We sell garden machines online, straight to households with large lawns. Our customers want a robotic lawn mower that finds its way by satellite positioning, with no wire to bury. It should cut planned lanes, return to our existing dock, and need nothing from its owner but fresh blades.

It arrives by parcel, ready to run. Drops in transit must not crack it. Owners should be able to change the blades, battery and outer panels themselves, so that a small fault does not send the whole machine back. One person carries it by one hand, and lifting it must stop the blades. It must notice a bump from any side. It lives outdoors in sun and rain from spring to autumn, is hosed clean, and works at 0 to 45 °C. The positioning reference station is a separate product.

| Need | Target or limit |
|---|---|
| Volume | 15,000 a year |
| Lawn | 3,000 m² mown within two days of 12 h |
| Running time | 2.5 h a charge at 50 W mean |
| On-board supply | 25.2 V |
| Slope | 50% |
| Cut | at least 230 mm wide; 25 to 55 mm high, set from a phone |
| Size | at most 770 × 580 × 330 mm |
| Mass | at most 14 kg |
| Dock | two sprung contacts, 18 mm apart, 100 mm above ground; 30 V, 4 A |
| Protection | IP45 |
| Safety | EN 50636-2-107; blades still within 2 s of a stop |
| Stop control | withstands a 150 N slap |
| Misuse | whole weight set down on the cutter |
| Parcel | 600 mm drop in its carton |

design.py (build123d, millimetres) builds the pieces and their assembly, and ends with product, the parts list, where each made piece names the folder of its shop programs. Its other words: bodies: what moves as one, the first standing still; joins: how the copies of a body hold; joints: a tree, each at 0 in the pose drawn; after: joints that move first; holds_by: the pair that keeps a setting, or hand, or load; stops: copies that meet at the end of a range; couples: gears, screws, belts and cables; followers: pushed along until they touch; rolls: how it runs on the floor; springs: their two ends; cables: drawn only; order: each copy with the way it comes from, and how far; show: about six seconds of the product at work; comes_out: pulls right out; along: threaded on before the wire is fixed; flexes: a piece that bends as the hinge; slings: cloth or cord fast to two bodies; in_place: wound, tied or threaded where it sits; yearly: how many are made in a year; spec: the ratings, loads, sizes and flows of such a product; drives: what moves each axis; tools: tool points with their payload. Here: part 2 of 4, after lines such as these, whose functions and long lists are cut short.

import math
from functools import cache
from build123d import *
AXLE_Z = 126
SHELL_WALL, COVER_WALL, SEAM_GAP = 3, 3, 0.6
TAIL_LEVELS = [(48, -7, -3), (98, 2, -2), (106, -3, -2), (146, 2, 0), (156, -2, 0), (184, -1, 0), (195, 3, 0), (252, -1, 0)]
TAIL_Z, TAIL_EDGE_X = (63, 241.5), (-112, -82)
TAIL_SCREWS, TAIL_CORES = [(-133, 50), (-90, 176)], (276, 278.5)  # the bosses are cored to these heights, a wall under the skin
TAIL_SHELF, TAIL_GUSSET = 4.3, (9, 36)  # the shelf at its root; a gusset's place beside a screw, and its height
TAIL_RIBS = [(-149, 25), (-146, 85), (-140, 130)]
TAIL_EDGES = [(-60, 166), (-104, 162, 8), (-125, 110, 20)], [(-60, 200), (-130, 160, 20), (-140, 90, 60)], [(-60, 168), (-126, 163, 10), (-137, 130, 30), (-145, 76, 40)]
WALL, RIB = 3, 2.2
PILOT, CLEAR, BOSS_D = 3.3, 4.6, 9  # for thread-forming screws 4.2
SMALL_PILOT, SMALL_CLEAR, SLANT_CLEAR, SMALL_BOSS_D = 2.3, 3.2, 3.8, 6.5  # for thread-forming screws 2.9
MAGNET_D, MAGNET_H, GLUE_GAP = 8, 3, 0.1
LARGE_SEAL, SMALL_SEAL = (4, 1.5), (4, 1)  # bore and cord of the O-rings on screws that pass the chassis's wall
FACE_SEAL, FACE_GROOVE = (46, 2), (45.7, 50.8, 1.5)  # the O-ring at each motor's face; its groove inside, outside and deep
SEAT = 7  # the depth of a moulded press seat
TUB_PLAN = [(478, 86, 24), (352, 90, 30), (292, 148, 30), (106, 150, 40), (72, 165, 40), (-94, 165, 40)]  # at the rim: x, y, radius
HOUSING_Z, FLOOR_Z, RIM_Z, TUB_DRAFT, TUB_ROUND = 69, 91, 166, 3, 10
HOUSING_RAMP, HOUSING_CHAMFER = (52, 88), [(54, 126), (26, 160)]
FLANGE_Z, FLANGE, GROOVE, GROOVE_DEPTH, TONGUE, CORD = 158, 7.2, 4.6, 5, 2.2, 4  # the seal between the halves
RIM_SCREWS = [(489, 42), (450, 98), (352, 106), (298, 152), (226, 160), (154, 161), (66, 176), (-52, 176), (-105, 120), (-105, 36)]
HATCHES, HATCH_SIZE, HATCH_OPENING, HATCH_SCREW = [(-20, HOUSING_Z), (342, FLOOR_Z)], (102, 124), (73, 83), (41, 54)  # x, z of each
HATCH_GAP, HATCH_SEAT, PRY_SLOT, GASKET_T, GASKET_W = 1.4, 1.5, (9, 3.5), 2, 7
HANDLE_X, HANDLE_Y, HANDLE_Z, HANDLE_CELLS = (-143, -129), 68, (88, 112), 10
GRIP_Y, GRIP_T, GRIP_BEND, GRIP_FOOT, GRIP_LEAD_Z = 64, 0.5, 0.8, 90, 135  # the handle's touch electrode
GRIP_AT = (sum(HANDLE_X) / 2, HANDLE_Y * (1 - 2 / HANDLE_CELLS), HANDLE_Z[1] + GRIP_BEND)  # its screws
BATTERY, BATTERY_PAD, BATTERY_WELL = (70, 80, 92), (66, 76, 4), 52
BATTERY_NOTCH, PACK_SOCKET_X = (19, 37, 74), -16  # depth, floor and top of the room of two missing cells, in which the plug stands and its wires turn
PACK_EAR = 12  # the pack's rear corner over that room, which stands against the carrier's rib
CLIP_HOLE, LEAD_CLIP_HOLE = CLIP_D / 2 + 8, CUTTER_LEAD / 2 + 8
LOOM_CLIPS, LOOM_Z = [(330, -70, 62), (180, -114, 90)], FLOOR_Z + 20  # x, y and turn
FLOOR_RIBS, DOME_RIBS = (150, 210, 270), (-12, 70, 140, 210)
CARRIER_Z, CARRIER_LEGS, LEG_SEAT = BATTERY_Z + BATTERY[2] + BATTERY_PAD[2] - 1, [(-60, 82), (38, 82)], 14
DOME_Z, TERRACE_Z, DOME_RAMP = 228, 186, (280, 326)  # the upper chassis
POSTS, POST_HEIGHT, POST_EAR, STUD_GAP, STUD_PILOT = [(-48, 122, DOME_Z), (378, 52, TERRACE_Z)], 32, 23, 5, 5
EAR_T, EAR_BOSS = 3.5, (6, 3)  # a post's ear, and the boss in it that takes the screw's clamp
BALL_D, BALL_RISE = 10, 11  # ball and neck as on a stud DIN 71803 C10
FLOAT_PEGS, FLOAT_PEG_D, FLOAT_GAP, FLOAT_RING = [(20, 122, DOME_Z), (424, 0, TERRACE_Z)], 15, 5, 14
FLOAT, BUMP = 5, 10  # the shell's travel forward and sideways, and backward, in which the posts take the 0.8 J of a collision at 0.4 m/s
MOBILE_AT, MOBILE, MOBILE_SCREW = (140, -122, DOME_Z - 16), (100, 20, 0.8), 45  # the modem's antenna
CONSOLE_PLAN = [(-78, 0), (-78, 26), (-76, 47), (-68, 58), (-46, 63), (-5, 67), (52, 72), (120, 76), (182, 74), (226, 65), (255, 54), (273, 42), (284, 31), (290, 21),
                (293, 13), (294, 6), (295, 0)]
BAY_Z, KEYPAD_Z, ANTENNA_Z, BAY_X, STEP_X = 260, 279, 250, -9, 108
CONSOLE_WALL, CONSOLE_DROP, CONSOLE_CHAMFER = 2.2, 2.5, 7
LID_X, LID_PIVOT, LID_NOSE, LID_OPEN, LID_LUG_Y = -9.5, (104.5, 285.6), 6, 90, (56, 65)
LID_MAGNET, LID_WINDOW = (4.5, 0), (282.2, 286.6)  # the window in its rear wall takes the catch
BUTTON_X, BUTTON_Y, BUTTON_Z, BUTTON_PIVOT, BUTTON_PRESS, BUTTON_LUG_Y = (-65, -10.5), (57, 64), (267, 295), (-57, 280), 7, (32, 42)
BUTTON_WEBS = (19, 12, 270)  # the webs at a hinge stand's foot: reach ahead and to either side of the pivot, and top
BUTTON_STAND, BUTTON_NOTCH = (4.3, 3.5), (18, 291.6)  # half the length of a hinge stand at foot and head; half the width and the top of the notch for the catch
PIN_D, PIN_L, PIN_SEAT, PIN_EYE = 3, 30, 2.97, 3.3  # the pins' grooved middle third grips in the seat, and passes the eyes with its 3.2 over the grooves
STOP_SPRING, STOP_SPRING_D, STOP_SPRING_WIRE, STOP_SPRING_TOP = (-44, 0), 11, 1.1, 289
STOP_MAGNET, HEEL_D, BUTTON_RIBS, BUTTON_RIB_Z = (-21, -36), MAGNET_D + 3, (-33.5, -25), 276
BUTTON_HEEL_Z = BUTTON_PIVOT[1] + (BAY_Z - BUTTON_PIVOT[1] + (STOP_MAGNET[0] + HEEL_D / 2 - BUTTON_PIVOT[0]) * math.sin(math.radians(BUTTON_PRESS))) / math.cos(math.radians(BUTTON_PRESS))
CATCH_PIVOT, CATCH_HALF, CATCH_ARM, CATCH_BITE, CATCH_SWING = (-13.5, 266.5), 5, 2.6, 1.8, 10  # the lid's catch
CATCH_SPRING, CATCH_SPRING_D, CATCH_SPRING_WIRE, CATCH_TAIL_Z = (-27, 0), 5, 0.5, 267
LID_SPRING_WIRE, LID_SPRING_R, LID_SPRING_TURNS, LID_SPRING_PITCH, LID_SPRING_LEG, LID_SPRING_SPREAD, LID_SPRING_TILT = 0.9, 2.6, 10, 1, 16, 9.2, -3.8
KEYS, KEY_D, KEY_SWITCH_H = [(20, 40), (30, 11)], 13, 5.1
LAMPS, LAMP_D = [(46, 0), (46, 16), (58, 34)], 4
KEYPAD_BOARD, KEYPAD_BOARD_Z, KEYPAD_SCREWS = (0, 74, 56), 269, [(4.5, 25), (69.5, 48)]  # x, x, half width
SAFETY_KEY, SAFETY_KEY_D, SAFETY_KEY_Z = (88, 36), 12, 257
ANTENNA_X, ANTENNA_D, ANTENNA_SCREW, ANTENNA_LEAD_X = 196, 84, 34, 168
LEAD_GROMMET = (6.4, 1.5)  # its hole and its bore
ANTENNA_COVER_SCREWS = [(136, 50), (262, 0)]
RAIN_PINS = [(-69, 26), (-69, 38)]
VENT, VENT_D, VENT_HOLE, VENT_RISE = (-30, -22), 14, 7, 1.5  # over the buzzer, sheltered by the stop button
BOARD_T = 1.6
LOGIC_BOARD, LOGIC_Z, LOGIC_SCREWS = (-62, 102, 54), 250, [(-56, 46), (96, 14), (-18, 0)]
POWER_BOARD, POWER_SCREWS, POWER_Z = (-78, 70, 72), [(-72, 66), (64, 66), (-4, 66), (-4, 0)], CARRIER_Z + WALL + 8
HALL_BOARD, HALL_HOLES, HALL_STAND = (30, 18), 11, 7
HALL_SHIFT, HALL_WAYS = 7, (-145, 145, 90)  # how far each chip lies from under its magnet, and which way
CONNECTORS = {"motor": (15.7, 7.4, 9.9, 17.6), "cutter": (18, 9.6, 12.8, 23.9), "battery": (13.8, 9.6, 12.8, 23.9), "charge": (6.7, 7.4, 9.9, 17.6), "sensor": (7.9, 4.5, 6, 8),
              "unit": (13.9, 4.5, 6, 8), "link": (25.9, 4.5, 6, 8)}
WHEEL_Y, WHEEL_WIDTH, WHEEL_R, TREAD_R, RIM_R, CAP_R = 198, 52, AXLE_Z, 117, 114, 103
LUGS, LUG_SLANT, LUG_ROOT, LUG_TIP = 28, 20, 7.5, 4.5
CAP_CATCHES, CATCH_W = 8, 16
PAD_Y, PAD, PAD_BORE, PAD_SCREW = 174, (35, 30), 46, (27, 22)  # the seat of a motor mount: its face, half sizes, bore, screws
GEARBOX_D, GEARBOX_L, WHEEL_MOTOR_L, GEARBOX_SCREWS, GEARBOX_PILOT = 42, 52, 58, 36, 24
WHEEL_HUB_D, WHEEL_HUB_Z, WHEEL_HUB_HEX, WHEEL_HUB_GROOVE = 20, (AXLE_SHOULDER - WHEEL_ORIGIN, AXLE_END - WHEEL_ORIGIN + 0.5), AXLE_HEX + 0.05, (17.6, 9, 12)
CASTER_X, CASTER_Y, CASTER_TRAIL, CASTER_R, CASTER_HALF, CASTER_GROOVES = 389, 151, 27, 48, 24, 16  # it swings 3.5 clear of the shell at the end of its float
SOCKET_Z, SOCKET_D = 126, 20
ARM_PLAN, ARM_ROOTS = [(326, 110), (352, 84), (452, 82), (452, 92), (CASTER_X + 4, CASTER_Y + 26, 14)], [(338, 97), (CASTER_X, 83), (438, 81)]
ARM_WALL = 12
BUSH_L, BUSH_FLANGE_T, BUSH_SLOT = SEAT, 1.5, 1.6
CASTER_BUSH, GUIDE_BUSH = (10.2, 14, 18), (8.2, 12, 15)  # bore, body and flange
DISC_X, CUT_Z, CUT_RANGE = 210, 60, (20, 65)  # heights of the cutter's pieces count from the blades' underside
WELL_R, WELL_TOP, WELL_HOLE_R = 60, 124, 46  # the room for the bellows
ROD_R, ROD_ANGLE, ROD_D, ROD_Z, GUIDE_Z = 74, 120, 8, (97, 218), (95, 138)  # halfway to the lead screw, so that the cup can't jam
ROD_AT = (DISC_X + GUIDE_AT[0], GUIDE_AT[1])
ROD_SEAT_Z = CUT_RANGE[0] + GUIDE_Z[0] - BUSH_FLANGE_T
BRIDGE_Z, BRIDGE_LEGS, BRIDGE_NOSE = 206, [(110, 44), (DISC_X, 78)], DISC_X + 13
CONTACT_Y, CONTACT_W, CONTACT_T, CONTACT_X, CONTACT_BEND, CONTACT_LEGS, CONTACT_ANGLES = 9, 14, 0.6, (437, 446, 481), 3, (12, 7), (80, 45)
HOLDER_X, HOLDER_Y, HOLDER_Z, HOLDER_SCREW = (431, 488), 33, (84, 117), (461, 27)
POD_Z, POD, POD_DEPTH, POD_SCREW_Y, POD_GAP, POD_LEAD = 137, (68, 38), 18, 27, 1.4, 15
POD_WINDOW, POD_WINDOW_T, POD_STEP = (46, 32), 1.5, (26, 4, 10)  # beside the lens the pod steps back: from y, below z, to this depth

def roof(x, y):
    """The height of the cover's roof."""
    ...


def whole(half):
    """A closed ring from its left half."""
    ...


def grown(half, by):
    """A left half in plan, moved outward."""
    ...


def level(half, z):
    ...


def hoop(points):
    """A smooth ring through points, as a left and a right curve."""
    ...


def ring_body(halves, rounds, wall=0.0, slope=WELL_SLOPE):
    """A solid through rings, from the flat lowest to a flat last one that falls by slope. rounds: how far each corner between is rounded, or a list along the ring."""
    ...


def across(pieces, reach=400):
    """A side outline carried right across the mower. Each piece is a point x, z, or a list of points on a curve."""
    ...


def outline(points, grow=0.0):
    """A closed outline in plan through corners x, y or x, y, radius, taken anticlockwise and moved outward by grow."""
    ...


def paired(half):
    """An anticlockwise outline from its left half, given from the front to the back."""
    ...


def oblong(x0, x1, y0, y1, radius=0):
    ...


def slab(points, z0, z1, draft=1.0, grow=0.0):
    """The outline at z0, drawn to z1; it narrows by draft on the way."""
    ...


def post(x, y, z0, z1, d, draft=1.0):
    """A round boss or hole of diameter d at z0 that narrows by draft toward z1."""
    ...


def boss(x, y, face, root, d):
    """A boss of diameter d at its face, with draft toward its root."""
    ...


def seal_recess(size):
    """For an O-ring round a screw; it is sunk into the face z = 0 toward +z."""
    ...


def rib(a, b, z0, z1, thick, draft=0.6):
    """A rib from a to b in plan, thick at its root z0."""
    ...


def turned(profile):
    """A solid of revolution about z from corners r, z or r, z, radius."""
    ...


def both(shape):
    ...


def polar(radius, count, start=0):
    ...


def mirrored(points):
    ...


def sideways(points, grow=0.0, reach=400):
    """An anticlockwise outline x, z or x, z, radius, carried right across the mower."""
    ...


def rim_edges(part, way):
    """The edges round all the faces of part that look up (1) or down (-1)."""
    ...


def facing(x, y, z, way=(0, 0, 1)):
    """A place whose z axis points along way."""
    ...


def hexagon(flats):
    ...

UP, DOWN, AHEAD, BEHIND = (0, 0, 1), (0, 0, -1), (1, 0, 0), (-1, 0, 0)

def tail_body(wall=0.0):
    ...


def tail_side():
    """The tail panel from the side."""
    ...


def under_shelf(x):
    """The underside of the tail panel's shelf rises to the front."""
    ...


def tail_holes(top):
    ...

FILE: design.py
@cache
def make_tail_panel():
    (low, top), wave, (x, y), (aside, high) = TAIL_Z, TAIL_LEVELS[3][0], TAIL_SCREWS[0], TAIL_GUSSET
    back, front = -170, -60
    sections = ([(back, under_shelf(back)), (front, under_shelf(front)), (front, top + 2), (back, top + 2)],
                [(back, wave - 1.25), (front, wave - 0.25), (front, wave + 0.25), (back, wave + 1.25)],
                [(back, low - 5), (front, low - 5), (front, low + 2), (back, low + 3.1)])
    shelves = [sideways(section) - slab(paired(edge), 0, 300, 0, 0.01) for section, edge in zip(sections, TAIL_EDGES)]
    ribs = [Plane.YZ * slab(oblong(v - 1.1, v + 1.1, low + 8, top), back, u, 0.6) for u, v in mirrored(TAIL_RIBS)]
    slant = sideways([(back, top - high - 12), (x + 7, top - TAIL_SHELF), (x + 7, top), (back, top)])
    ribs += [Plane.YZ * slab(oblong(v - 1.2, v + 1.2, wave, top), back, x + 8, 0.6) & slant for v in (y + aside, y - aside, aside - y, -aside - y)]
    with BuildPart() as tail:
        add(tail_body())
        add(tail_side(), mode=Mode.INTERSECT)
        add([tail_body(SHELL_WALL).cut(*shelves, *ribs), *tail_holes(top + 1)], mode=Mode.SUBTRACT)
    return tail.part


# ---------------------------------------------------------------- chassis
TUB = paired(TUB_PLAN)
TUB_LEAN = math.tan(math.radians(TUB_DRAFT))
NOSE_WAY = Vector(1, 0, -TUB_LEAN).normalized()
POD_PLANE = Plane((TUB_PLAN[0][0] - (RIM_Z - POD_Z) * TUB_LEAN, 0, POD_Z), x_dir=(0, 1, 0), z_dir=NOSE_WAY)
GRIP_LEAD = facing(TUB_PLAN[-1][0] + (RIM_Z - GRIP_LEAD_Z) * TUB_LEAN, -GRIP_AT[1], GRIP_LEAD_Z, (-1, 0, -TUB_LEAN))
PADS = [facing(0, side * PAD_Y, AXLE_Z, (0, side, 0)) for side in (1, -1)]
PAD_SCREWS = [(a * PAD_SCREW[0], b * PAD_SCREW[1]) for a in (1, -1) for b in (1, -1)]
HATCH_SCREWS = [(a * HATCH_SCREW[0], b * HATCH_SCREW[1]) for a in (1, -1) for b in (1, -1)]
HATCH_RISE = WALL + HATCH_GAP
CONTACT_PLACES = [Pos(CONTACT_X[1], y, FLOOR_Z) for y in (CONTACT_Y, -CONTACT_Y)]
ANTENNA_COVER_PLACES = [facing(x, y, ANTENNA_Z, DOWN) for x, y in mirrored(ANTENNA_COVER_SCREWS)]
RAIN_PLACES = [facing(x, -y, BAY_Z, DOWN) for x, y in RAIN_PINS]
LOOM_CLIP_PLACES = [Pos(x, y, LOOM_Z) * Rot(0, 0, turn) for x, y, turn in LOOM_CLIPS]
GEARBOX_PLACES = [Pos(x, y) for x, y in polar(GEARBOX_SCREWS / 2, 4, 45)]


def centred(size, radius, x=0):
    return oblong(x - size[0] / 2, x + size[0] / 2, -size[1] / 2, size[1] / 2, radius)


def housing_chamfer(wall):
    """What is taken off the rear housing's left front corner."""
    a, b = (Vector(*p, HOUSING_Z) for p in HOUSING_CHAMFER)
    facet = Plane(a, x_dir=b - a, z_dir=(b - a).normalized().cross(Vector(UP)) - Vector(0, 0, 1.2))
    return facet.location * slab(oblong(-90, 90, -90, 90), -wall, 60, 0) & slab(oblong(0, 100, 100, 200), HOUSING_Z - 1, FLOOR_Z + wall, 0)


@cache
def tub_body(wall=0.0):
    """The lower chassis's whole body, or the room in it."""
    with BuildPart() as tub:
        add(slab(TUB, RIM_Z + wall, HOUSING_Z - 10, TUB_DRAFT, -wall * (1 - TUB_LEAN)))
        add(sideways([(-200, 30), (600, 30), (600, FLOOR_Z), (HOUSING_RAMP[1], FLOOR_Z, 14), (HOUSING_RAMP[0], HOUSING_Z, 14), (-200, HOUSING_Z)], wall), mode=Mode.SUBTRACT)
        fillet(rim_edges(tub.part, -1), TUB_ROUND - wall)
        add(both(housing_chamfer(wall)), mode=Mode.SUBTRACT)
        add(post(DISC_X, 0, WELL_TOP + wall, FLOOR_Z - 5, 2 * (WELL_R - 1 + wall), -1.5), mode=Mode.SUBTRACT)
        add([slab(centred(HATCH_SIZE, 12, x), z - 2, z + HATCH_RISE + wall, 2, 0.6 + wall) for x, z in HATCHES], mode=Mode.SUBTRACT)
    return tub.part


def handle_top(drop=0.0):
    """All above the handle and its webs."""
    return sideways([(-200, HANDLE_Z[1] - drop), (HANDLE_X[1], HANDLE_Z[1] - drop), (TUB_PLAN[-1][0] - FLANGE - 1, FLANGE_Z + drop), (600, FLANGE_Z + drop), (600, 300), (-200, 300)])


def rod_seat(x, y, floor, mouth, play):
    """A guide rod's seat, and the tapered way into it."""
    step = floor + math.copysign(SEAT, mouth - floor)
    return post(x, y, step, floor, ROD_D + play, 0), post(x, y, step, mouth, ROD_D + play + 0.1, -0.6)


def bush_seats(x, y, low, top, d):
    """The seats of two bushes at the ends of a tube, and the passage between them."""
    return [post(x, y, top + 1, top - BUSH_L, d, 0), post(x, y, low, low + BUSH_L, d, 0), post(x, y, low + BUSH_L, top - BUSH_L, d - 0.6, 0.6)]


def rim_gussets(x, y):
    """Two webs from the wall to a rim screw's boss."""
    foot = outline(TUB).closest_points(Vertex(x, y, 0))[0]
    reach = (Vector(x, y) - foot).length
    slant = sideways([(-3, FLANGE_Z - 26), (reach, FLANGE_Z - 4), (reach, FLANGE_Z), (-3, FLANGE_Z)], reach=10)
    return [Plane(foot, x_dir=Vector(x, y) - foot, z_dir=UP).location * (rib((-3, v), (reach, v), FLANGE_Z, FLANGE_Z - 26, 1.8) & slant) for v in (3.4, -3.4)]


def motor_pad():
    """A motor mount's seat, about the axle, its face at z = 0."""
    with BuildPart() as pad:
        add([boss(0, 0, 0, -15, PAD_BORE + 8), *(boss(x, y, 0, -15, BOSS_D) for x, y in PAD_SCREWS)])
        add([rib((x, y), (0.72 * x, 0.72 * y), -15, -0.5, 2.6) for x, y in PAD_SCREWS])
    return pad.part


@cache
def make_lower_chassis():
    casters, rim_screws, holder_screws, rods = (mirrored(points) for points in ([(CASTER_X, CASTER_Y)], RIM_SCREWS, [HOLDER_SCREW], [ROD_AT]))
    hatch_screws = [(x + u, v, z + HATCH_RISE) for x, z in HATCHES for u, v in HATCH_SCREWS]
    leg_seats = mirrored(level(CARRIER_LEGS, HOUSING_Z) + level(BRIDGE_LEGS, FLOOR_Z))
    with BuildPart() as chassis:
        add([tub_body(), slab(TUB, FLANGE_Z, RIM_Z, 2, FLANGE)])
        add([place * motor_pad() for place in PADS])

        # caster arms and the bosses round the rim
        add(both(slab(ARM_PLAN, FLANGE_Z, FLANGE_Z + WALL)))
        add(both(slab(ARM_PLAN, FLANGE_Z, FLANGE_Z - ARM_WALL) - slab(ARM_PLAN, FLANGE_Z, FLANGE_Z - ARM_WALL, -1, -2.4)))
        for x, y in ARM_ROOTS:
            add(both(rib((x, y), (CASTER_X + (x - CASTER_X) / 14, CASTER_Y - 3), FLANGE_Z, SOCKET_Z + 2, 3.2)))
        sockets = [post(x, y, FLANGE_Z, z, SOCKET_D + 1.4) for x, y in casters for z in (SOCKET_Z, RIM_Z)]
        add(sockets + [post(x, y, FLANGE_Z, z, BOSS_D + 0.6) for x, y in rim_screws for z in (FLANGE_Z - 6, RIM_Z)])
        add([web for x, y in rim_screws if not ARM_PLAN[0][0] < x < ARM_PLAN[2][0] for web in rim_gussets(x, y)])

        # carrying handle
        web = rib((HANDLE_X[0] + 1, HANDLE_Y), (TUB_PLAN[-1][0] + 8, HANDLE_Y), FLANGE_Z, HOUSING_Z, 4.2, 0.5)
        web &= sideways([(-150, HANDLE_Z[0]), (HANDLE_X[1], HANDLE_Z[0]), (-80, HOUSING_Z + 9), (-80, 170), (-150, 170)])
        add([*both(web - handle_top()), slab(oblong(*HANDLE_X, -HANDLE_Y - 3, HANDLE_Y + 3, 3), *HANDLE_Z[::-1])])
        pitch = 2 * HANDLE_Y / HANDLE_CELLS
        cells = [oblong(HANDLE_X[0] + 2.4, HANDLE_X[1] - 2.4, k * pitch + 0.8, (k + 1) * pitch - 0.8, 1) for k in range(-HANDLE_CELLS // 2, HANDLE_CELLS // 2)]
        add([slab(cell, HANDLE_Z[0] - 1, HANDLE_Z[1] - WALL) for cell in cells], mode=Mode.SUBTRACT)
        add([post(x, y, z, z - 13, 6) for x, y, z in mirrored([GRIP_AT])])

        # the room inside, with the battery's well, bosses and ribs
        well = slab(centred(HATCH_OPENING, 6, HATCHES[0][0]), HOUSING_Z, HOUSING_Z + BATTERY_WELL, 0.6, WALL)
        bosses = [boss(x, y, z + 13.5, z, BOSS_D) for x, y, z in hatch_screws]
        bosses += [boss(x, y, z + LEG_SEAT, z, BOSS_D) for x, y, z in leg_seats]
        bosses += [boss(x, y, FLOOR_Z + 13, FLOOR_Z, BOSS_D) for x, y in holder_screws]
        bosses += [boss(x, y, ROD_SEAT_Z, FLOOR_Z, ROD_D + 6) for x, y in rods]
        bosses += [place * boss(CLIP_HOLE, 0, 0, FLOOR_Z - LOOM_Z, BOSS_D) for place in LOOM_CLIP_PLACES]
        ribs = [Pos(DISC_X, 0) * Rot(0, 0, angle) * rib((WELL_R + 1, 0), (WELL_R + 22, 0), FLOOR_Z, FLOOR_Z + 14, RIB) for angle in (30, 150, 210, 330)]
        ribs += [rib((x, side * 96), (x, side * 160), FLOOR_Z, FLOOR_Z + 18, RIB) for x in FLOOR_RIBS for side in (1, -1)]
        add(tub_body(WALL).cut(well, *bosses, *ribs), mode=Mode.SUBTRACT)

        # the seal's groove, openings and screw holes
        add(slab(TUB, RIM_Z + 1, RIM_Z - GROOVE_DEPTH, 2, GROOVE + 0.1) - slab(TUB, RIM_Z + 1, RIM_Z - GROOVE_DEPTH, -2, -0.1), mode=Mode.SUBTRACT)
        holes = [slab(centred(HATCH_OPENING, 6, x), z + 4, z + BATTERY_WELL + 2, -0.5) for x, z in HATCHES]
        holes += [post(DISC_X, 0, WELL_TOP - 1, WELL_TOP + WALL + 1, 2 * WELL_HOLE_R, 0)]
        holes += [post(x, y, RIM_Z + 1, FLANGE_Z - 7, PILOT + 0.15, 0.5) for x, y in rim_screws]
        holes += [post(x, y, z, z + 11.5, PILOT, 0.5) for x, y, z in hatch_screws]
        holes += [slab(centred(PRY_SLOT, 1, HATCHES[1][0] + HATCH_SIZE[0] / 2 + 3), FLOOR_Z - 1, FLOOR_Z + HATCH_SEAT)]
        holes += [post(x, y, z, z - 11, SMALL_PILOT, 0.5) for x, y, z in mirrored([GRIP_AT])]
        holes += [post(x, y, z + LEG_SEAT, z + 2.5, PILOT, 0.5) for x, y, z in leg_seats]
        holes += [place * post(CLIP_HOLE, 0, 0, FLOOR_Z + WALL - LOOM_Z, PILOT, 0.5) for place in LOOM_CLIP_PLACES]
        holes += [post(x, y, FLOOR_Z, FLOOR_Z + 10.5, PILOT, 0.5) for x, y in holder_screws]
        holes += [hole for x, y in rods for hole in (*rod_seat(x, y, ROD_Z[0], ROD_SEAT_Z, -0.08), post(x, y, ROD_Z[0], FLOOR_Z + WALL, ROD_D - 2))]
        holes += [place * hole for place in CONTACT_PLACES for hole in (post(0, 0, -1, WALL + 1, 4.3, 0), seal_recess(LARGE_SEAL))]
        add(holes, mode=Mode.SUBTRACT)
        for x, y in casters:
            add(bush_seats(x, y, SOCKET_Z, RIM_Z, CASTER_BUSH[1]), mode=Mode.SUBTRACT)

        # the motors' bores with their O-ring recesses, the camera's holes, and the hole for the handle's lead
        bore = [post(0, 0, 0, -18, PAD_BORE, 0.5), post(0, 0, 0, -FACE_GROOVE[2], FACE_GROOVE[1], 0), *(post(x, y, 0, -11, PILOT, 0.5) for x, y in PAD_SCREWS)]
        add([place * hole for place in PADS for hole in bore], mode=Mode.SUBTRACT)
        pod_holes = [(0, POD_LEAD), (POD_SCREW_Y, SLANT_CLEAR), (-POD_SCREW_Y, SLANT_CLEAR)]
        add([facing(POD_PLANE.origin.X, y, POD_Z, AHEAD) * post(0, 0, 1, -WALL - 1, d) for y, d in pod_holes], mode=Mode.SUBTRACT)
        add(facing(*GRIP_LEAD.position, BEHIND) * post(0, 0, 1, -WALL - 1, LEAD_GROMMET[0], 0), mode=Mode.SUBTRACT)
    return chassis.part


def grip_line():
    """The corners x, z of the touch electrode's inner face, about its screws."""
    return [(HANDLE_X[0] + 1 - GRIP_AT[0], 0), (HANDLE_X[1] - GRIP_AT[0], 0), (HANDLE_X[1] - GRIP_AT[0], GRIP_FOOT - GRIP_AT[2])]


def make_grip_strip():
    """It lines the handle where the fingers lie."""
    with BuildPart() as strip:
        with BuildSketch(Plane.XZ):
            with BuildLine():
                FilletPolyline(*grip_line(), radius=GRIP_BEND)
                offset(amount=GRIP_T, side=Side.LEFT)
            make_face()
        extrude(amount=GRIP_Y, both=True)
        with Locations(*mirrored([(0, GRIP_AT[1])])):
            Cylinder(SMALL_CLEAR / 2, 4, mode=Mode.SUBTRACT)
    return strip.part


def make_seal():
    path = Pos(0, 0, RIM_Z - GROOVE_DEPTH + CORD / 2) * outline(TUB, GROOVE / 2)
    with BuildPart() as seal:
        with BuildSketch(Plane(path @ 0, z_dir=path % 0)):
            Circle(CORD / 2)
        sweep(path=path)
    return seal.part

def make_hatch():
    with BuildPart() as hatch:
        add(slab(centred(HATCH_SIZE, 12), 0, WALL, 2))
        add([boss(x, y, HATCH_RISE, 1, 12.4) for x, y in HATCH_SCREWS])
        add(slab(centred(HATCH_OPENING, 6), WALL, WALL + 2.8, 3, -0.3) - slab(centred(BATTERY_PAD, 5), WALL, 2 * WALL, -3, 0.1))
        add([hole for x, y in HATCH_SCREWS for hole in (post(x, y, -1, 6, CLEAR, 0), post(x, y, HATCH_SEAT, -1, BOSS_D, -2))], mode=Mode.SUBTRACT)
        add(Pos(0, -HATCH_SCREW[1]) * slab(centred(PRY_SLOT, 1, HATCH_SCREW[0] - 18), -1, HATCH_SEAT), mode=Mode.SUBTRACT)
    return hatch.part


def make_hatch_gasket():
    """Foam, squeezed into the gap."""
    with BuildPart() as gasket:
        with BuildSketch():
            RectangleRounded(HATCH_OPENING[0] + 2 * GASKET_W, HATCH_OPENING[1] + 2 * GASKET_W, 12)
            RectangleRounded(*HATCH_OPENING, 6, mode=Mode.SUBTRACT)
        extrude(amount=GASKET_T)
    return gasket.part


def make_battery_pad():
    with BuildPart() as pad:
        with BuildSketch():
            RectangleRounded(*BATTERY_PAD[:2], 5)
        extrude(amount=BATTERY_PAD[2])
    return pad.part


PACK_SOCKET = Pos(PACK_SOCKET_X, (BATTERY_NOTCH[0] - BATTERY[1]) / 2, BATTERY_NOTCH[1] - CONNECTORS["battery"][2]) * Rot(0, 0, 90)


def make_battery():
    """Fourteen cells 18650, seven in series, in a case with a socket"""
    deep, floor, top = BATTERY_NOTCH
    side = (-BATTERY[1], deep - BATTERY[1] / 2)
    with BuildPart() as battery:
        Box(*BATTERY, align=(Align.CENTER, Align.CENTER, Align.MIN))
        fillet(battery.edges().filter_by(Axis.Z), 7)
        add([slab(oblong(-BATTERY[0], BATTERY[0], *side), floor, top, 0), PACK_SOCKET * socket_room("battery", deep)], mode=Mode.SUBTRACT)

        # the channel in which the loom lies while the plugged pack slides through its well
        add(slab(oblong(PACK_EAR - BATTERY[0] / 2, BATTERY[0], *side), top, BATTERY[2], 0), mode=Mode.SUBTRACT)
    return battery.part


def leg(x, y, top, foot, wall=0.0):
    """A hollow leg with a screw in its foot, or its hollow."""
    return post(x, y, foot + 1.2 * wall, top + wall, 15 - 2 * wall, -0.8)


def make_board_carrier():
    """Holds the battery down and carries the power board"""
    legs, top, foot = mirrored(CARRIER_LEGS), CARRIER_Z + WALL, HOUSING_Z + LEG_SEAT
    (x0, x1, half), half_x, half_y = POWER_BOARD, BATTERY[0] / 2 + 1.6, BATTERY[1] / 2 + 1.6
    with BuildPart() as carrier:
        add(slab(oblong(x0, x1, -half - 21, half + 21, 12), top, CARRIER_Z))
        add([leg(x, y, top, foot) for x, y in legs])
        add([boss(x, y, POWER_Z, top - 1, SMALL_BOSS_D) for x, y in mirrored(POWER_SCREWS)])
        add([rib((x0 + 3, y), (x1 - 3, y), CARRIER_Z + 1, CARRIER_Z - 18, 2.2) for y in (half_y, -half_y)])
        add([rib((x, -half_y), (x, half_y), CARRIER_Z + 1, CARRIER_Z - 14, 2.2) for x in (HATCHES[0][0] + half_x, HATCHES[0][0] - half_x)])
        add(Pos(HATCHES[0][0], 0, CARRIER_Z) * (slab(centred(BATTERY, 0), 0, -2.4, 0, 1.4) - slab(centred(BATTERY_PAD, 5), 0, -3, -3, 0.1)))
        add([*(leg(x, y, top, foot, 2.5) for x, y in legs), *(post(x, y, foot - 1, foot + 5, CLEAR, 0) for x, y in legs),
             *(post(x, y, POWER_Z, top - 1, SMALL_PILOT, 0.5) for x, y in mirrored(POWER_SCREWS))], mode=Mode.SUBTRACT)
        add([slab(oblong(-34, 12, y - 8, y + 8, 4), top + 1, CARRIER_Z - 1) for y in (half + 9, -half - 9)], mode=Mode.SUBTRACT)
    return carrier.part


@cache
def dome_body(wall=0.0):
    """The upper chassis's whole body, or the room in it."""
    steps = [(-120, 180), (330, 180), (330, ANTENNA_Z), (STEP_X + 1, ANTENNA_Z), (STEP_X, KEYPAD_Z), (BAY_X + 1, KEYPAD_Z), (BAY_X, BAY_Z), (-120, BAY_Z)]
    tower = Solid.make_loft([hoop(whole(level(grown(CONSOLE_PLAN, grow - wall), z))) for z, grow in ((190, 2.5), (290, -1))], ruled=True) & sideways(steps, -wall)
    with BuildPart() as dome:
        add(slab(TUB, RIM_Z - wall, DOME_Z + 10, TUB_DRAFT, -wall * (1 - TUB_LEAN)))
        add(sideways([(-200, DOME_Z), (DOME_RAMP[0], DOME_Z, 16), (DOME_RAMP[1], TERRACE_Z, 16), (600, TERRACE_Z), (600, 300), (-200, 300)], wall), mode=Mode.SUBTRACT)
        fillet(rim_edges(dome.part, 1), TUB_ROUND - wall)
        add(tower)
        add(post(*SAFETY_KEY, SAFETY_KEY_Z - 0.7 * wall, KEYPAD_Z + 2, SAFETY_KEY_D + 0.3 + 1.4 * wall, -0.6), mode=Mode.SUBTRACT)
    return dome.part


def hinge_lug(pivot, y0, y1, foot):
    x, z = pivot
    return Plane.XZ.offset(-y1) * slab([(x - 0.5, foot), (x - 0.5, z - 3.2), (x + 3.2, z - 3.2, 3.1), (x + 3.2, z + 3.2, 3.1), (x - 3.2, z + 3.2, 3), (x - 4.6, foot)], 0, y1 - y0, 0)


def pin_hole(pivot, y0, y1, d):
    return facing(pivot[0], y0, pivot[1], (0, 1, 0)) * post(0, 0, 0, y1 - y0, d, 0)


def button_stand():
    """The hollow stand of the stop button's left hinge"""
    (x, z), (y0, y1), (foot, head) = BUTTON_PIVOT, BUTTON_LUG_Y, BUTTON_STAND
    side = sideways([(x - foot, BAY_Z - 1), (x + foot, BAY_Z - 1), (x + head, z + head, head - 0.1), (x - head, z + head, head - 0.1)])
    return side & slab(oblong(x - 9, x + 9, y0 - 0.1, y1 + 0.1), BAY_Z - 1, z + 5, 0.6), slab(oblong(x - 1.9, x + 1.9, y0 + 2.2, y1 - 2.2, 1), BAY_Z - WALL - 1, z - 4.5)


def stand_webs():
    """They spread a slap on the stop button from the left stand's foot over the deck, ahead and across"""
    x, y, (ahead, aside, top) = BUTTON_PIVOT[0], sum(BUTTON_LUG_Y) / 2, BUTTON_WEBS
    return [rib((x, y), (x + ahead, y), BAY_Z - 1, top, 2), rib((x, y - aside), (x, y + aside), BAY_Z - 1, top, 2)]


def hall_places():
    """The Hall boards under the shell's magnets, sockets down. Their chips are set off three ways, so that a bump of 2.5 mm
    anywhere round the shell changes one reading by 15% or more; a lift of 2 mm lowers all three by 20%."""
    shifts = [Vector(HALL_SHIFT, 0).rotate(Axis.Z, way) for way in HALL_WAYS]
    return [facing(x + shift.X, y + shift.Y, z - WALL - HALL_STAND, DOWN) for (x, y, z), shift in zip(mirrored(FLOAT_PEGS), shifts)]


def hall_seat(pilot=SMALL_PILOT):
    """A Hall board's boss and peg, in the board's own frame, and the pilot hole."""
    seat = [boss(HALL_HOLES, 0, 0, -HALL_STAND - 1, SMALL_BOSS_D), boss(-HALL_HOLES, 0, 0, -HALL_STAND - 1, 4.4), post(-HALL_HOLES, 0, 0, 2.6, 3)]
    return seat, post(HALL_HOLES, 0, 0, -8.4, pilot, 0.5)


@cache
def make_upper_chassis():
    rim_screws, antenna_screws = mirrored(RIM_SCREWS), mirrored([(ANTENNA_X, ANTENNA_SCREW)])
    post_screws = [(x + side * POST_EAR, y, z) for x, y, z in mirrored(POSTS) for side in (1, -1)]
    board_screws = mirrored(level(LOGIC_SCREWS, LOGIC_Z) + level(KEYPAD_SCREWS, KEYPAD_BOARD_Z))
    mobile_screws = [(MOBILE_AT[0] + side * MOBILE_SCREW, *MOBILE_AT[1:]) for side in (1, -1)]
    (seat, pilot), (stand, hollow) = hall_seat(), button_stand()
    with BuildPart() as chassis:
        # the dome, its flange, and the tongue that presses on the seal
        add([dome_body(), slab(TUB, RIM_Z, RIM_Z + WALL, 2, FLANGE), *(post(x, y, RIM_Z, RIM_Z + WALL, BOSS_D + 1.4, 2) for x, y in rim_screws)])
        add(slab(TUB, RIM_Z, RIM_Z - TONGUE, 4, GROOVE - 1) - slab(TUB, RIM_Z, RIM_Z - TONGUE, -4, 1))

        # the room inside, with its bosses, the cheeks that hold the electrodes' nuts, and its ribs
        bosses = [boss(x, y, z - 9, z, SMALL_BOSS_D) for x, y, z in post_screws]
        bosses += [boss(x, y, z, KEYPAD_Z, SMALL_BOSS_D) for x, y, z in board_screws]
        bosses += [boss(x, y, z, DOME_Z, SMALL_BOSS_D) for x, y, z in mobile_screws]
        bosses += [place * shape for place in hall_places() for shape in seat]
        bosses += [rib((x - 3, side * 4.5 - y), (x + 3, side * 4.5 - y), BAY_Z - 1, BAY_Z - WALL - 4, 1.8) for x, y in RAIN_PINS for side in (1, -1)]
        ribs = [rib((x, side * 82), (x, side * 170), DOME_Z, DOME_Z - 13, RIB) for x in DOME_RIBS for side in (1, -1)]
        add(dome_body(WALL).cut(*bosses, *ribs), mode=Mode.SUBTRACT)

        # rings that end the shell's float, seats for posts, vent, spring and antenna, and the hinges
        r = FLOAT_PEG_D / 2 + FLOAT + 0.1
        for x, y, z in mirrored(FLOAT_PEGS):
            room = oblong(x - r - BUMP + FLOAT, x + r, y - r, y + r, r - 0.3)
            add(slab(room, z + FLOAT_RING, z, -0.7, 2.2) - slab(room, z + FLOAT_RING, z, 0.7))
        add([*(boss(x, y, z + EAR_BOSS[1], z, EAR_BOSS[0]) for x, y, z in post_screws), boss(*VENT, BAY_Z + VENT_RISE, BAY_Z, VENT_D)])
        add(post(*STOP_SPRING, BAY_Z, BAY_Z + 6, STOP_SPRING_D - 2.8) - post(*STOP_SPRING, BAY_Z + 6, BAY_Z, 4.6))
        add([boss(x, y, ANTENNA_Z + 8, ANTENNA_Z, SMALL_BOSS_D) for x, y in antenna_screws])
        add([*both(hinge_lug(LID_PIVOT, *LID_LUG_Y, KEYPAD_Z - 1)), *both(stand), *(web for left in stand_webs() for web in both(left)), post(*CATCH_SPRING, BAY_Z, BAY_Z + 3, CATCH_SPRING_D - 1.4)])
        add(both(slab(oblong(CATCH_PIVOT[0] - 3.8, BAY_X + 2, CATCH_HALF + 0.25, CATCH_HALF + 3), BAY_Z - 1, CATCH_PIVOT[1] + 3.6, 0.6)))

        # holes for hinge pins, screws, keys, lamps, electrodes, vent and the antenna's lead
        holes = [*both(pin_hole(LID_PIVOT, 50, 70, PIN_SEAT)), *both(pin_hole(BUTTON_PIVOT, *BUTTON_LUG_Y, PIN_SEAT)), *both(hollow), pin_hole(CATCH_PIVOT, -10, 10, PIN_EYE)]
        holes += [post(x, y, RIM_Z - 1, RIM_Z + WALL + 1, CLEAR, 0) for x, y in rim_screws]
        holes += [post(x, y, z + EAR_BOSS[1], z - 7, SMALL_PILOT, 0.5) for x, y, z in post_screws]
        holes += [post(x, y, z, min(z + 26, (KEYPAD_Z if x > BAY_X else BAY_Z) - 1.5), SMALL_PILOT, 0.5) for x, y, z in board_screws]
        holes += [place * pilot for place in hall_places()] + [post(x, y, z, DOME_Z - WALL, SMALL_PILOT, 0.5) for x, y, z in mobile_screws]
        holes += [post(x, y, ANTENNA_Z + 8, ANTENNA_Z - 1, SMALL_PILOT, 0.5) for x, y in antenna_screws]
        holes += [post(x, y, KEYPAD_Z + 1, KEYPAD_Z - WALL - 1, d, 0) for points, d in ((KEYS, KEY_D + 0.6), (LAMPS, LAMP_D)) for x, y in mirrored(points)]
        holes += [place * hole for place in ANTENNA_COVER_PLACES for hole in (post(0, 0, -1, WALL + 1, CLEAR, 0), seal_recess(LARGE_SEAL))]
        holes += [place * hole for place in RAIN_PLACES for hole in (post(0, 0, -1, WALL + 1, 4.3, 0), seal_recess(SMALL_SEAL))]
        holes += [post(ANTENNA_LEAD_X, 0, ANTENNA_Z + 1, ANTENNA_Z - WALL - 1, LEAD_GROMMET[0], 0), post(*VENT, BAY_Z + VENT_RISE, BAY_Z - WALL - 1, VENT_HOLE)]
        add(holes, mode=Mode.SUBTRACT)
    return chassis.part


def make_shell_post():
    """A rubber bell whose socket takes a ball stud of the shell. Its wall gives about 4 N a mm sideways, and its thin roof 9 N a mm up and down"""
    ball, top, throat = POST_HEIGHT + STUD_GAP - BALL_RISE, POST_HEIGHT, 3.8
    with BuildPart() as bell:
        add(turned([(15, 0), (19, 0), (18.9, EAR_T), (17, EAR_T), (16, ball + 1, 3), (9, ball + 1, 1), (8.8, top, 1), (5.6, top), (throat, top - 1.5), (throat, ball), (0, ball),
                    (0, ball - 8), (8, ball - 8, 3), (9, ball - 1, 1), (14, ball - 1, 1)]))
        add(slab(centred((2 * POST_EAR + 13, 13), 6), 0, EAR_T, 2) - post(0, 0, -1, 5, 32, 0))
        with Locations((0, 0, ball)):
            Sphere(BALL_D / 2, mode=Mode.SUBTRACT)
        add([post(x, 0, -1, 5, EAR_BOSS[0] - 0.2, 0) for x in (POST_EAR, -POST_EAR)], mode=Mode.SUBTRACT)
    return bell.part


def make_vent():
    with BuildPart() as vent:
        Cylinder(VENT_D / 2, 0.3, align=(Align.CENTER, Align.CENTER, Align.MIN))
    return vent.part


def make_ball_stud():
    with BuildPart() as stud:
        add([post(0, 0, 0, -12.5, 6, 0), slab(hexagon(8), 0, 2.2, 0), post(0, 0, 0, BALL_RISE, 5.5, 0)])
        with Locations((0, 0, BALL_RISE)):
            Sphere(BALL_D / 2)
    return stud.part


def grommet(hole, bore, panel):
    r, b, t, lip = hole / 2, bore / 2, panel, hole / 10
    with BuildPart() as part:
        add(turned([(b, -t - 2, 0.4), (r, -t - 2), (r + lip, -t - 0.6), (r + lip, -t), (r, -t), (r, 0), (r + 2, 0, 0.8), (r + 2, 2, 0.8), (b, 2, 0.4)]))
    return part.part


# ---------------------------------------------------------------- nose
def contact_line():
    """The corners x, z of a charging contact's upper side."""
    points, angle = [(CONTACT_X[0], 0), (CONTACT_X[2], 0)], 0
    for turn, length in zip(CONTACT_ANGLES, (CONTACT_LEGS[0] + 7, CONTACT_LEGS[1])):
        angle += math.radians(turn)
        points.append((points[-1][0] + length * math.cos(angle), points[-1][1] + length * math.sin(angle)))
    return [(x - CONTACT_X[1], z) for x, z in points]


def make_contact():
    a, b, c, d = contact_line()
    with BuildPart() as contact:
        with BuildSketch(Plane.XZ):
            with BuildLine():
                FilletPolyline(a, b, c, d, radius=CONTACT_BEND)
                offset(amount=CONTACT_T, side=Side.RIGHT)
            make_face()
        extrude(amount=CONTACT_W / 2, both=True)
        Cylinder(2.15, 4, mode=Mode.SUBTRACT)
    return contact.part


def make_contact_holder():
    (x0, x1), (z0, z1) = HOLDER_X, HOLDER_Z
    with BuildPart() as holder:
        add(slab(oblong(x0, x1, -HOLDER_Y, HOLDER_Y, 4), z0, FLOOR_Z))
        add(slab(oblong(x0, x1, -HOLDER_Y, HOLDER_Y, 4), FLOOR_Z + 1, z0 + WALL, 1, -2.4), mode=Mode.SUBTRACT)
        add([rib((x1 - 13, y), (x1 - 1, y), z0 + 1, z1, 3.4) for y in (21, -21, 28, -28)])
        add([boss(x, y, FLOOR_Z, z0 + 1, BOSS_D) for x, y in mirrored([HOLDER_SCREW])])
        # ribs beside the contacts keep them from turning
        add([rib((x0 + 1, y), (x1 - 26, y), z0 + 1, FLOOR_Z, 2.8) for y in (0, 2 * CONTACT_Y, -2 * CONTACT_Y)])
        add([*(post(x, y, z0 - 1, FLOOR_Z + 1, CLEAR, -0.6) for x, y in mirrored([HOLDER_SCREW])), *(post(CONTACT_X[1], y, z0 - 1, z0 + 4, 9, 0) for y in (CONTACT_Y, -CONTACT_Y)),
             *(post(CONTACT_X[1] + 3, y, z0 - 1, z0 + 4, 4, 0) for y in (HOLDER_SCREW[1], -HOLDER_SCREW[1])),
             *(slab(oblong(x1 - 22, x1 - 5, y - 2, y + 2, 1), z0 - 1, z0 + 4, 0) for y in (-14, -7, 0, 7, 14))], mode=Mode.SUBTRACT)
    return holder.part


def pod_body(wall=0.0):
    return slab(centred(POD, 8), POD_GAP - wall, POD_DEPTH - wall * 1.6, 4, -wall)


def pod_steps(wall=0.0):
    """They leave the lamp's housing wider than the camera's."""
    side, top, deep = POD_STEP
    step = slab(oblong(side, POD[0], -POD[1], top, 2), deep - wall, POD_DEPTH + 1, -2, wall)
    return [step, step.mirror(Plane.YZ)]


def make_camera_pod():
    screws = (POD_SCREW_Y, -POD_SCREW_Y)
    with BuildPart() as pod:
        add(pod_body())
        fillet(pod.faces().sort_by(Axis.Z)[-1].edges(), 2)
        add([*pod_steps(), pod_body(2.2).cut(*pod_steps(2.2))], mode=Mode.SUBTRACT)
        add([boss(x, 0, 0, POD_STEP[2] - 1, SMALL_BOSS_D) for x in screws])
        add([slab(centred(POD_WINDOW, 4), POD_DEPTH + 1, POD_DEPTH - POD_WINDOW_T, 1, 0.2), slab(oblong(-19, 19, 6, 13, 2), POD_DEPTH, POD_DEPTH - 5, 0),
             slab(oblong(-19, 19, -13, 3, 3), POD_DEPTH, POD_DEPTH - 5, 0),
             *(post(x, 0, 0, POD_STEP[2] - 2, SMALL_PILOT, 0.5) for x in screws)], mode=Mode.SUBTRACT)
    return pod.part


def make_pod_window():
    with BuildPart() as window:
        with BuildSketch():
            RectangleRounded(*POD_WINDOW, 4)
        extrude(amount=POD_WINDOW_T)
    return window.part


def make_pod_gasket():
    with BuildPart() as gasket:
        with BuildSketch():
            RectangleRounded(*POD, 8)
            RectangleRounded(POD[0] - GASKET_W, POD[1] - GASKET_W, 4.5, mode=Mode.SUBTRACT)
        extrude(amount=GASKET_T)
    return gasket.part


def make_camera():
    """Its face bears on the back of the pod's front wall."""
    with BuildPart() as camera:
        add([slab(centred((42, 28), 3), 0, -12, 0), post(0, -5, 0, 1.6, 12, 0), *(slab(oblong(x - 5, x + 5, 7, 12), 0, 1.4, 0) for x in (-12, 0, 12))])
    return camera.part


# ---------------------------------------------------------------- console
def console_top(x0, x1, wall):
    """The side line of lid and antenna cover from x1 back to x0."""
    return [(x, roof(x, 0) - CONSOLE_DROP - wall) for x in (x1 + (x0 - x1) * k / 4 for k in range(5))]


@cache
def console_body(wall=0.0):
    """The plan of lid and antenna cover, with the chamfer along their top edge."""
    def ring(grow, rise):
        return [(x, y, roof(x, 0) - CONSOLE_DROP + rise) for x, y in grown(CONSOLE_PLAN, grow)]
    rings = [level(grown(CONSOLE_PLAN, 1.2), 240), ring(0, -CONSOLE_CHAMFER), ring(-CONSOLE_CHAMFER - 3, 3), level(grown(CONSOLE_PLAN, -CONSOLE_CHAMFER - 4), 310)]
    return ring_body(rings, [0, 0], wall, 0)


def antenna_cover_body(wall=0.0):
    x = LID_PIVOT[0] + LID_NOSE + SEAM_GAP + wall
    return console_body(wall) & across([(x - 0.8, ANTENNA_Z + 0.3 - wall), (310, ANTENNA_Z + 0.3 - wall), console_top(x, 310, wall)])


def make_antenna_cover():
    screws, (rear, front) = mirrored(ANTENNA_COVER_SCREWS), ANTENNA_COVER_SCREWS
    # ribs tie the bosses to the walls, for the open lid leans on this cover
    ribs = [*both(rib((LID_PIVOT[0], rear[1]), rear, 300, ANTENNA_Z + 2, 2.4, 0.5)), rib(front, (CONSOLE_PLAN[-1][0] + 5, 0), 280, ANTENNA_Z + 2, 2, 0.5)]
    with BuildPart() as cover:
        add(antenna_cover_body())
        add(antenna_cover_body(CONSOLE_WALL).cut(*ribs), mode=Mode.SUBTRACT)
        add([boss(x, y, ANTENNA_Z, 300, BOSS_D) & across([(100, 240), (310, 240), console_top(100, 310, 1)]) for x, y in screws])
        add([post(x, y, ANTENNA_Z, roof(x, 0) - 6, PILOT, 0.5) for x, y in screws], mode=Mode.SUBTRACT)
    return cover.part


LID_Z = LID_PIVOT[1] - LID_NOSE


def lid_body(wall=0.0):
    x, z = LID_PIVOT
    top = roof(x, 0) - CONSOLE_DROP
    ends = sideways([(LID_X + wall, LID_Z - 3 * wall), (x + LID_NOSE - wall, LID_Z - 3 * wall, LID_NOSE - 0.1 - wall), (x + LID_NOSE - wall, top - wall - 0.1, LID_NOSE - 0.2 - wall),
                     (LID_X + wall + 0.5, roof(LID_X, 0) - CONSOLE_DROP - wall + 0.6)])
    return console_body(wall) & ends


def lid_window(back):
    return Plane.YZ * slab(oblong(-CATCH_HALF - 0.6, CATCH_HALF + 0.6, *LID_WINDOW), back, LID_X + CONSOLE_WALL + 0.5, 0)


def magnet_tube(x, y, end, root):
    """A tube that hangs from a top wall, and its hollow with a magnet's seat."""
    return boss(x, y, end, root, HEEL_D), [post(x, y, end, end + MAGNET_H + 0.5, MAGNET_D + GLUE_GAP, 0), post(x, y, end, root - 1.2, MAGNET_D - 1, 0.6)]


def make_lid():
    tube, hollow = magnet_tube(*LID_MAGNET, LID_Z, roof(LID_MAGNET[0], 0) - CONSOLE_DROP - 1.4)
    with BuildPart() as lid:
        add(lid_body())
        cheeks = both(slab(oblong(LID_PIVOT[0] - 8, LID_PIVOT[0] + 9, LID_LUG_Y[1] + 0.4, 90), 300, LID_Z - 8,
                           0.5) - slab(oblong(90, 120, LID_LUG_Y[1] + 3.2, LID_LUG_Y[1] + 6), LID_Z - 9, 292, 0))
        add([lid_body(CONSOLE_WALL).cut(*cheeks), sideways(oblong(LID_PIVOT[0], 120, 270, LID_PIVOT[1]), reach=LID_LUG_Y[1] + 0.3)], mode=Mode.SUBTRACT)
        add(tube)
        add([*hollow, lid_window(LID_X - 1), *both(pin_hole(LID_PIVOT, 60, 80, PIN_EYE))], mode=Mode.SUBTRACT)
    return lid.part


def make_lid_catch():
    """About its pivot. The button's tongue presses its tail down and draws its nose from the lid at 5 degrees, 2 after the stop has acted;
    the closing lid pushes it aside and leaves the button still."""
    (x, z), arm = CATCH_PIVOT, CATCH_ARM
    tail, under, sill, nose = BUTTON_RIBS[0] - 2 - x, CATCH_TAIL_Z - z, LID_WINDOW[0] + 0.2 - z, LID_X + CATCH_BITE - x
    side = [(tail, under), (-3.4, under), (-3.4, -3.4, 3.3), (3.4, -3.4, 3.3), (3.4, 2), (arm - 0.3, 6), (arm - 0.3, sill), (nose, sill), (nose, sill + 0.6), (arm - 0.1, sill + 3.6),
            (-0.3, sill + 3.6), (-0.7, under + arm, 1), (tail, under + arm)]
    with BuildPart() as catch:
        add([Plane.XZ * slab(side, 0, half, 0.6) for half in (CATCH_HALF, -CATCH_HALF)])
        add(post(CATCH_SPRING[0] - x, 0, under + 1, under - 1.2, CATCH_SPRING_D - 1.4, 5))
        add(pin_hole((0, 0), -CATCH_HALF, CATCH_HALF, PIN_SEAT), mode=Mode.SUBTRACT)
    return catch.part


def lid_spring_path():
    """About its own axis z; both legs point along -x, spread a little."""
    turns = LID_SPRING_TURNS + 0.5 - 2 * LID_SPRING_SPREAD / 360
    coil = Edge.make_helix(LID_SPRING_PITCH, turns * LID_SPRING_PITCH, LID_SPRING_R).rotate(Axis.Z, LID_SPRING_SPREAD - 90)
    first, last = (Vector(way.X, way.Y).normalized() * LID_SPRING_LEG for way in (coil % 0, coil % 1))
    return Wire([Edge.make_line(coil @ 0 - first, coil @ 0), coil, Edge.make_line(coil @ 1, coil @ 1 + last)])


def make_lid_spring():
    path = lid_spring_path()
    with BuildPart() as spring:
        with BuildSketch(Plane(path @ 0, z_dir=path % 0)):
            Circle(LID_SPRING_WIRE / 2)
        sweep(path=path, is_frenet=True)
    return spring.part


def button_body(wall=0.0):
    (x0, x1), (y0, y1), (z0, z1) = BUTTON_X, BUTTON_Y, BUTTON_Z
    sections = [(z0 - wall, 0, 0), (z1 - 12 - wall / 3, 0.6, 0.4), (z1 - 3 - wall * 0.7, 6, 0.8), (z1 - wall, 17, 3)]  # z, inward at the back, at the front
    return Solid.make_loft([Pos(0, 0, z) * outline(paired([(x1 - front, y1 - min(back, 7 + front), 3), (x0 + back, y0 - min(back, 7 + front), 13)]), -wall)
                            for z, back, front in sections], ruled=True)


def under_button(rise=0.0):
    """What lies below the button's lower edge; a notch in front clears the lid's catch."""
    (x0, x1), z, (half, top) = BUTTON_X, BUTTON_Z[0] + rise, BUTTON_NOTCH
    return [slab(oblong(x0 - 40, x1 + 40, -200, 200), z - 40, z, 0),
            Plane.YZ * slab([(half + 2 + rise, z - 1), (half + rise, top + rise), (-half - rise, top + rise), (-half - 2 - rise, z - 1)], x1 + 1, x1 - 4, 0)]


def make_stop_button():
    (x0, _), (z0, z1), (x, z), (y0, y1) = BUTTON_X, BUTTON_Z, BUTTON_PIVOT, BUTTON_LUG_Y
    tubes = [magnet_tube(u, v, BUTTON_HEEL_Z, z1 - 1.8) for u, v in mirrored([STOP_MAGNET])]
    # cross ribs, the tongue on the catch's tail, the cheeks of each hinge, and the rib that rests against its stand
    ribs = [rib((u, -70), (u, 70), z1, BUTTON_RIB_Z, 2, 0.5) for u in BUTTON_RIBS]
    ribs += [rib((BUTTON_RIBS[0], -CATCH_HALF), (BUTTON_RIBS[0], CATCH_HALF), z1, CATCH_TAIL_Z + CATCH_ARM, 2, 0.5)]
    ribs += [cheek for y in (y0 - 1.4, y1 + 1.4) for cheek in both(rib((x0 - 1, y), (BUTTON_RIBS[0], y), z1, z - 4.5, 2.4, 0.5))]
    ribs += both(rib((x0 - 1, (y0 + y1) / 2), (x - BUTTON_STAND[1] - 0.28, (y0 + y1) / 2), z1, z0, 2.4))
    with BuildPart() as button:
        add(button_body())
        add([button_body(CONSOLE_WALL).cut(*ribs, boss(*STOP_SPRING, STOP_SPRING_TOP, z1, STOP_SPRING_D + 1)), *under_button()], mode=Mode.SUBTRACT)
        # two tubes that end its fall, one of them with the magnet, and the spring's peg
        add([*(tube for tube, _ in tubes), post(*STOP_SPRING, STOP_SPRING_TOP, STOP_SPRING_TOP - 4, STOP_SPRING_D - 2.8)])
        add([*(hole for _, hollow in tubes for hole in hollow), post(*STOP_SPRING, STOP_SPRING_TOP - 4, z1 - 3, 5.4), *both(pin_hole(BUTTON_PIVOT, y0 - 3, 70, PIN_EYE))], mode=Mode.SUBTRACT)
    return button.part


def coil_spring(d, wire, length):
    with BuildPart() as spring:
        with BuildSketch():
            Circle(d / 2)
            Circle(d / 2 - wire, mode=Mode.SUBTRACT)
        extrude(amount=length)
    return spring.part


def make_stop_spring():
    return coil_spring(STOP_SPRING_D, STOP_SPRING_WIRE, STOP_SPRING_TOP - BAY_Z)


def make_catch_spring():
    return coil_spring(CATCH_SPRING_D, CATCH_SPRING_WIRE, CATCH_TAIL_Z - BAY_Z)


def make_safety_key():
    """Its magnet lets the mower run while it is plugged in."""
    high = KEYPAD_Z - SAFETY_KEY_Z
    with BuildPart() as key:
        add([post(0, 0, high, 0.4, SAFETY_KEY_D + 0.3, 0.6), post(0, 0, high, high + 2, SAFETY_KEY_D + 7, 2), rib((-8, 0), (8, 0), high + 1, high + 8, 2.6)])
        add([post(0, 0, 0, MAGNET_H + 0.5, MAGNET_D + GLUE_GAP, 0), post(0, 0, 0, high - 0.5, MAGNET_D - 1)], mode=Mode.SUBTRACT)
    return key.part


def make_keypad():
    """A silicone mat, clamped by its rim between deck and board; the bead on the rim is squeezed flat, and the lamps' lenses plug their holes. z = 0 is the board's face."""
    top = KEYPAD_Z - WALL - KEYPAD_BOARD_Z
    edge = oblong(KEYPAD_BOARD[0] + 9, KEYPAD_BOARD[1] - 9, -KEYPAD_BOARD[2] + 3, KEYPAD_BOARD[2] - 3, 5)
    with BuildPart() as mat:
        add([slab(edge, 0, top + 0.3), slab(edge, top, top + 1, 12, -0.5) - slab(edge, top, top + 1, -12, -1.9)])
        add(slab(edge, -1, top - 1.2, 1, -2.2), mode=Mode.SUBTRACT)
        add([*(post(x, y, top, top + WALL + 2, KEY_D, 2) for x, y in mirrored(KEYS)), *(post(x, y, top, top + WALL, LAMP_D + 0.4, 2) for x, y in mirrored(LAMPS))])
        add([post(x, y, top - 1.2, top + 2.5, KEY_D - 3, 3) - post(x, y, top - 1.2, top + 2.5, 4, -3) for x, y in mirrored(KEYS)], mode=Mode.SUBTRACT)
        add([post(x, y, top - 1, KEY_SWITCH_H + 0.2, 3.6) for x, y in mirrored(KEYS)])
    return mat.part


def make_antenna():
    with BuildPart() as antenna:
        add([post(0, 0, 0, 1.6, ANTENNA_D, 0), slab(centred((42, 42), 4), 0, 7, 0), slab(centred((32, 32), 3), 0, 12, 0)])
        add([post(0, y, -1, 3, SMALL_CLEAR, 0) for y in (ANTENNA_SCREW, -ANTENNA_SCREW)], mode=Mode.SUBTRACT)
    return antenna.part


def make_mobile_antenna():
    with BuildPart() as antenna:
        add(slab(centred(MOBILE, 2), 0, MOBILE[2], 0))
        add([post(x, 0, -1, 3, SMALL_CLEAR, 0) for x in (MOBILE_SCREW, -MOBILE_SCREW)], mode=Mode.SUBTRACT)
    return antenna.part


def bare_board(x0, x1, half, holes):
    with BuildPart() as board:
        with BuildSketch():
            with Locations(((x0 + x1) / 2, 0)):
                RectangleRounded(x1 - x0, 2 * half, 3)
            with Locations(*holes):
                Circle(SMALL_CLEAR / 2, mode=Mode.SUBTRACT)
        extrude(amount=BOARD_T)
    return board.part


def make_power_board():
    return bare_board(*POWER_BOARD, mirrored(POWER_SCREWS))


def make_logic_board():
    return bare_board(*LOGIC_BOARD, mirrored(LOGIC_SCREWS))


def make_keypad_board():
    return bare_board(*KEYPAD_BOARD, mirrored(KEYPAD_SCREWS))


def make_hall_board():
    return bare_board(-HALL_BOARD[0] / 2, HALL_BOARD[0] / 2, HALL_BOARD[1] / 2, [(HALL_HOLES, 0), (-HALL_HOLES, 0)])


# ---------------------------------------------------------------- drive wheels; z runs outward along the axle
CAP_BEAD_Z = WHEEL_WIDTH - 11
CATCH_Z = CAP_BEAD_Z + 1.5


def wheel_line(shift):
    """The wheel's web in section, from the hub out, moved along the axle by shift."""
    return [(WHEEL_HUB_D / 2 + 1, 4 + shift), (70, 4 + shift), (86 - shift / 2, 1 + shift), (CAP_R + 2.8 - shift * 0.85, CAP_BEAD_Z - 9 + shift * 0.6)]

def at_catches(profile, wide):
    """Short lengths of a ring of that section, one at each catch of the cap."""
    length = turned(profile) & rib((CAP_R - 10, 0), (CAP_R + 10, 0), -2, WHEEL_WIDTH, wide)
    return [Rot(0, 0, 360 * (k + 0.5) / CAP_CATCHES) * length for k in range(CAP_CATCHES)]


def catch_windows():
    """Through them the core reaches the underside of the catches"""
    return at_catches([(CAP_R - 3, -1), (CAP_R + 1.45, -1), (CAP_R + 1, CATCH_Z), (CAP_R - 2.5, CATCH_Z)], CATCH_W + 1)


def wheel_hub_blank():
    r, (low, top), (neck, start, end) = WHEEL_HUB_D / 2, WHEEL_HUB_Z, WHEEL_HUB_GROOVE
    return turned([(0, low), (r, low), (r, start), (neck / 2, start), (neck / 2, end), (r, end), (r, top - 0.4), (r - 0.4, top), (0, top)])


def make_wheel_hub():
    """Knurled, and moulded into the wheel"""
    (low, top), corner = WHEEL_HUB_Z, WHEEL_HUB_HEX / math.sqrt(3)
    with BuildPart() as hub:
        add(wheel_hub_blank())
        add([slab(hexagon(WHEEL_HUB_HEX), low, top, 0), post(0, 0, low, low + 0.9, 2 * corner - 0.4, 45)], mode=Mode.SUBTRACT)
    return hub.part


@cache
def make_wheel():
    top, r, (hub_low, hub_top) = WHEEL_WIDTH, CAP_R + 0.3, WHEEL_HUB_Z
    with BuildPart() as wheel:
        add(turned([*wheel_line(0), (r + 3, top - 3), (RIM_R - 3.4, top - 3), (RIM_R - 2.6, 0), (RIM_R, 0), (RIM_R - 0.8, top), (r + 0.7, top),
                    (r + 0.55, CAP_BEAD_Z - 1), (r + 0.1, CAP_BEAD_Z - 2.4), *wheel_line(3)[::-1]]))
        add(at_catches([(r - 0.1, CATCH_Z), (r + 1.5, CATCH_Z), (r + 1.5, CATCH_Z + 6), (r + 0.7, CATCH_Z + 6), (r - 0.1, CATCH_Z + 2)], CATCH_W))
        add([post(0, 0, 5, z, WHEEL_HUB_D + 7) for z in (hub_low + 1, hub_top - 1)])
        room = turned([(0, 5.5), *wheel_line(1.5)[1:], (0, CAP_BEAD_Z - 8)])
        add([rib(a, b, 2, hub_top - 1.5, 2.4) & room for a, b in zip(polar(WHEEL_HUB_D / 2 + 1, 8), polar(100, 8))])
        add([wheel_hub_blank(), *catch_windows()], mode=Mode.SUBTRACT)
    return wheel.part


def lug_place(k):
    """A lug's foot: x along the lug, z out of the tread. They slant in turn to either side."""
    return Rot(0, 0, 360 * k / LUGS) * Pos(TREAD_R, 0, WHEEL_WIDTH / 2) * Rot(LUG_SLANT * (1 if k % 2 else -0.6), 0, 0) * Rot(0, 90, 0)


@cache
def make_tyre():
    top, high = WHEEL_WIDTH, WHEEL_R - TREAD_R
    with BuildPart() as tyre:
        add(turned([(RIM_R, 0), (TREAD_R, 0), (TREAD_R, top - 1.5), (TREAD_R - 1.2, top - 0.3), (RIM_R - 0.8, top)]))
        for k in range(LUGS):
            half = top / 2 - (3.5 if k % 2 else 1.6)
            foot, tip = oblong(-half, half, -LUG_ROOT / 2, LUG_ROOT / 2, 2), oblong(1.5 - half, half - 1.5, -LUG_TIP / 2, LUG_TIP / 2, 1.2)
            add(lug_place(k) * Solid.make_loft([Pos(0, 0, -1.5) * outline(foot), Pos(0, 0, high + 0.5) * outline(tip)], ruled=True))
        Cylinder(WHEEL_R, 3 * top, mode=Mode.INTERSECT)
    return tyre.part
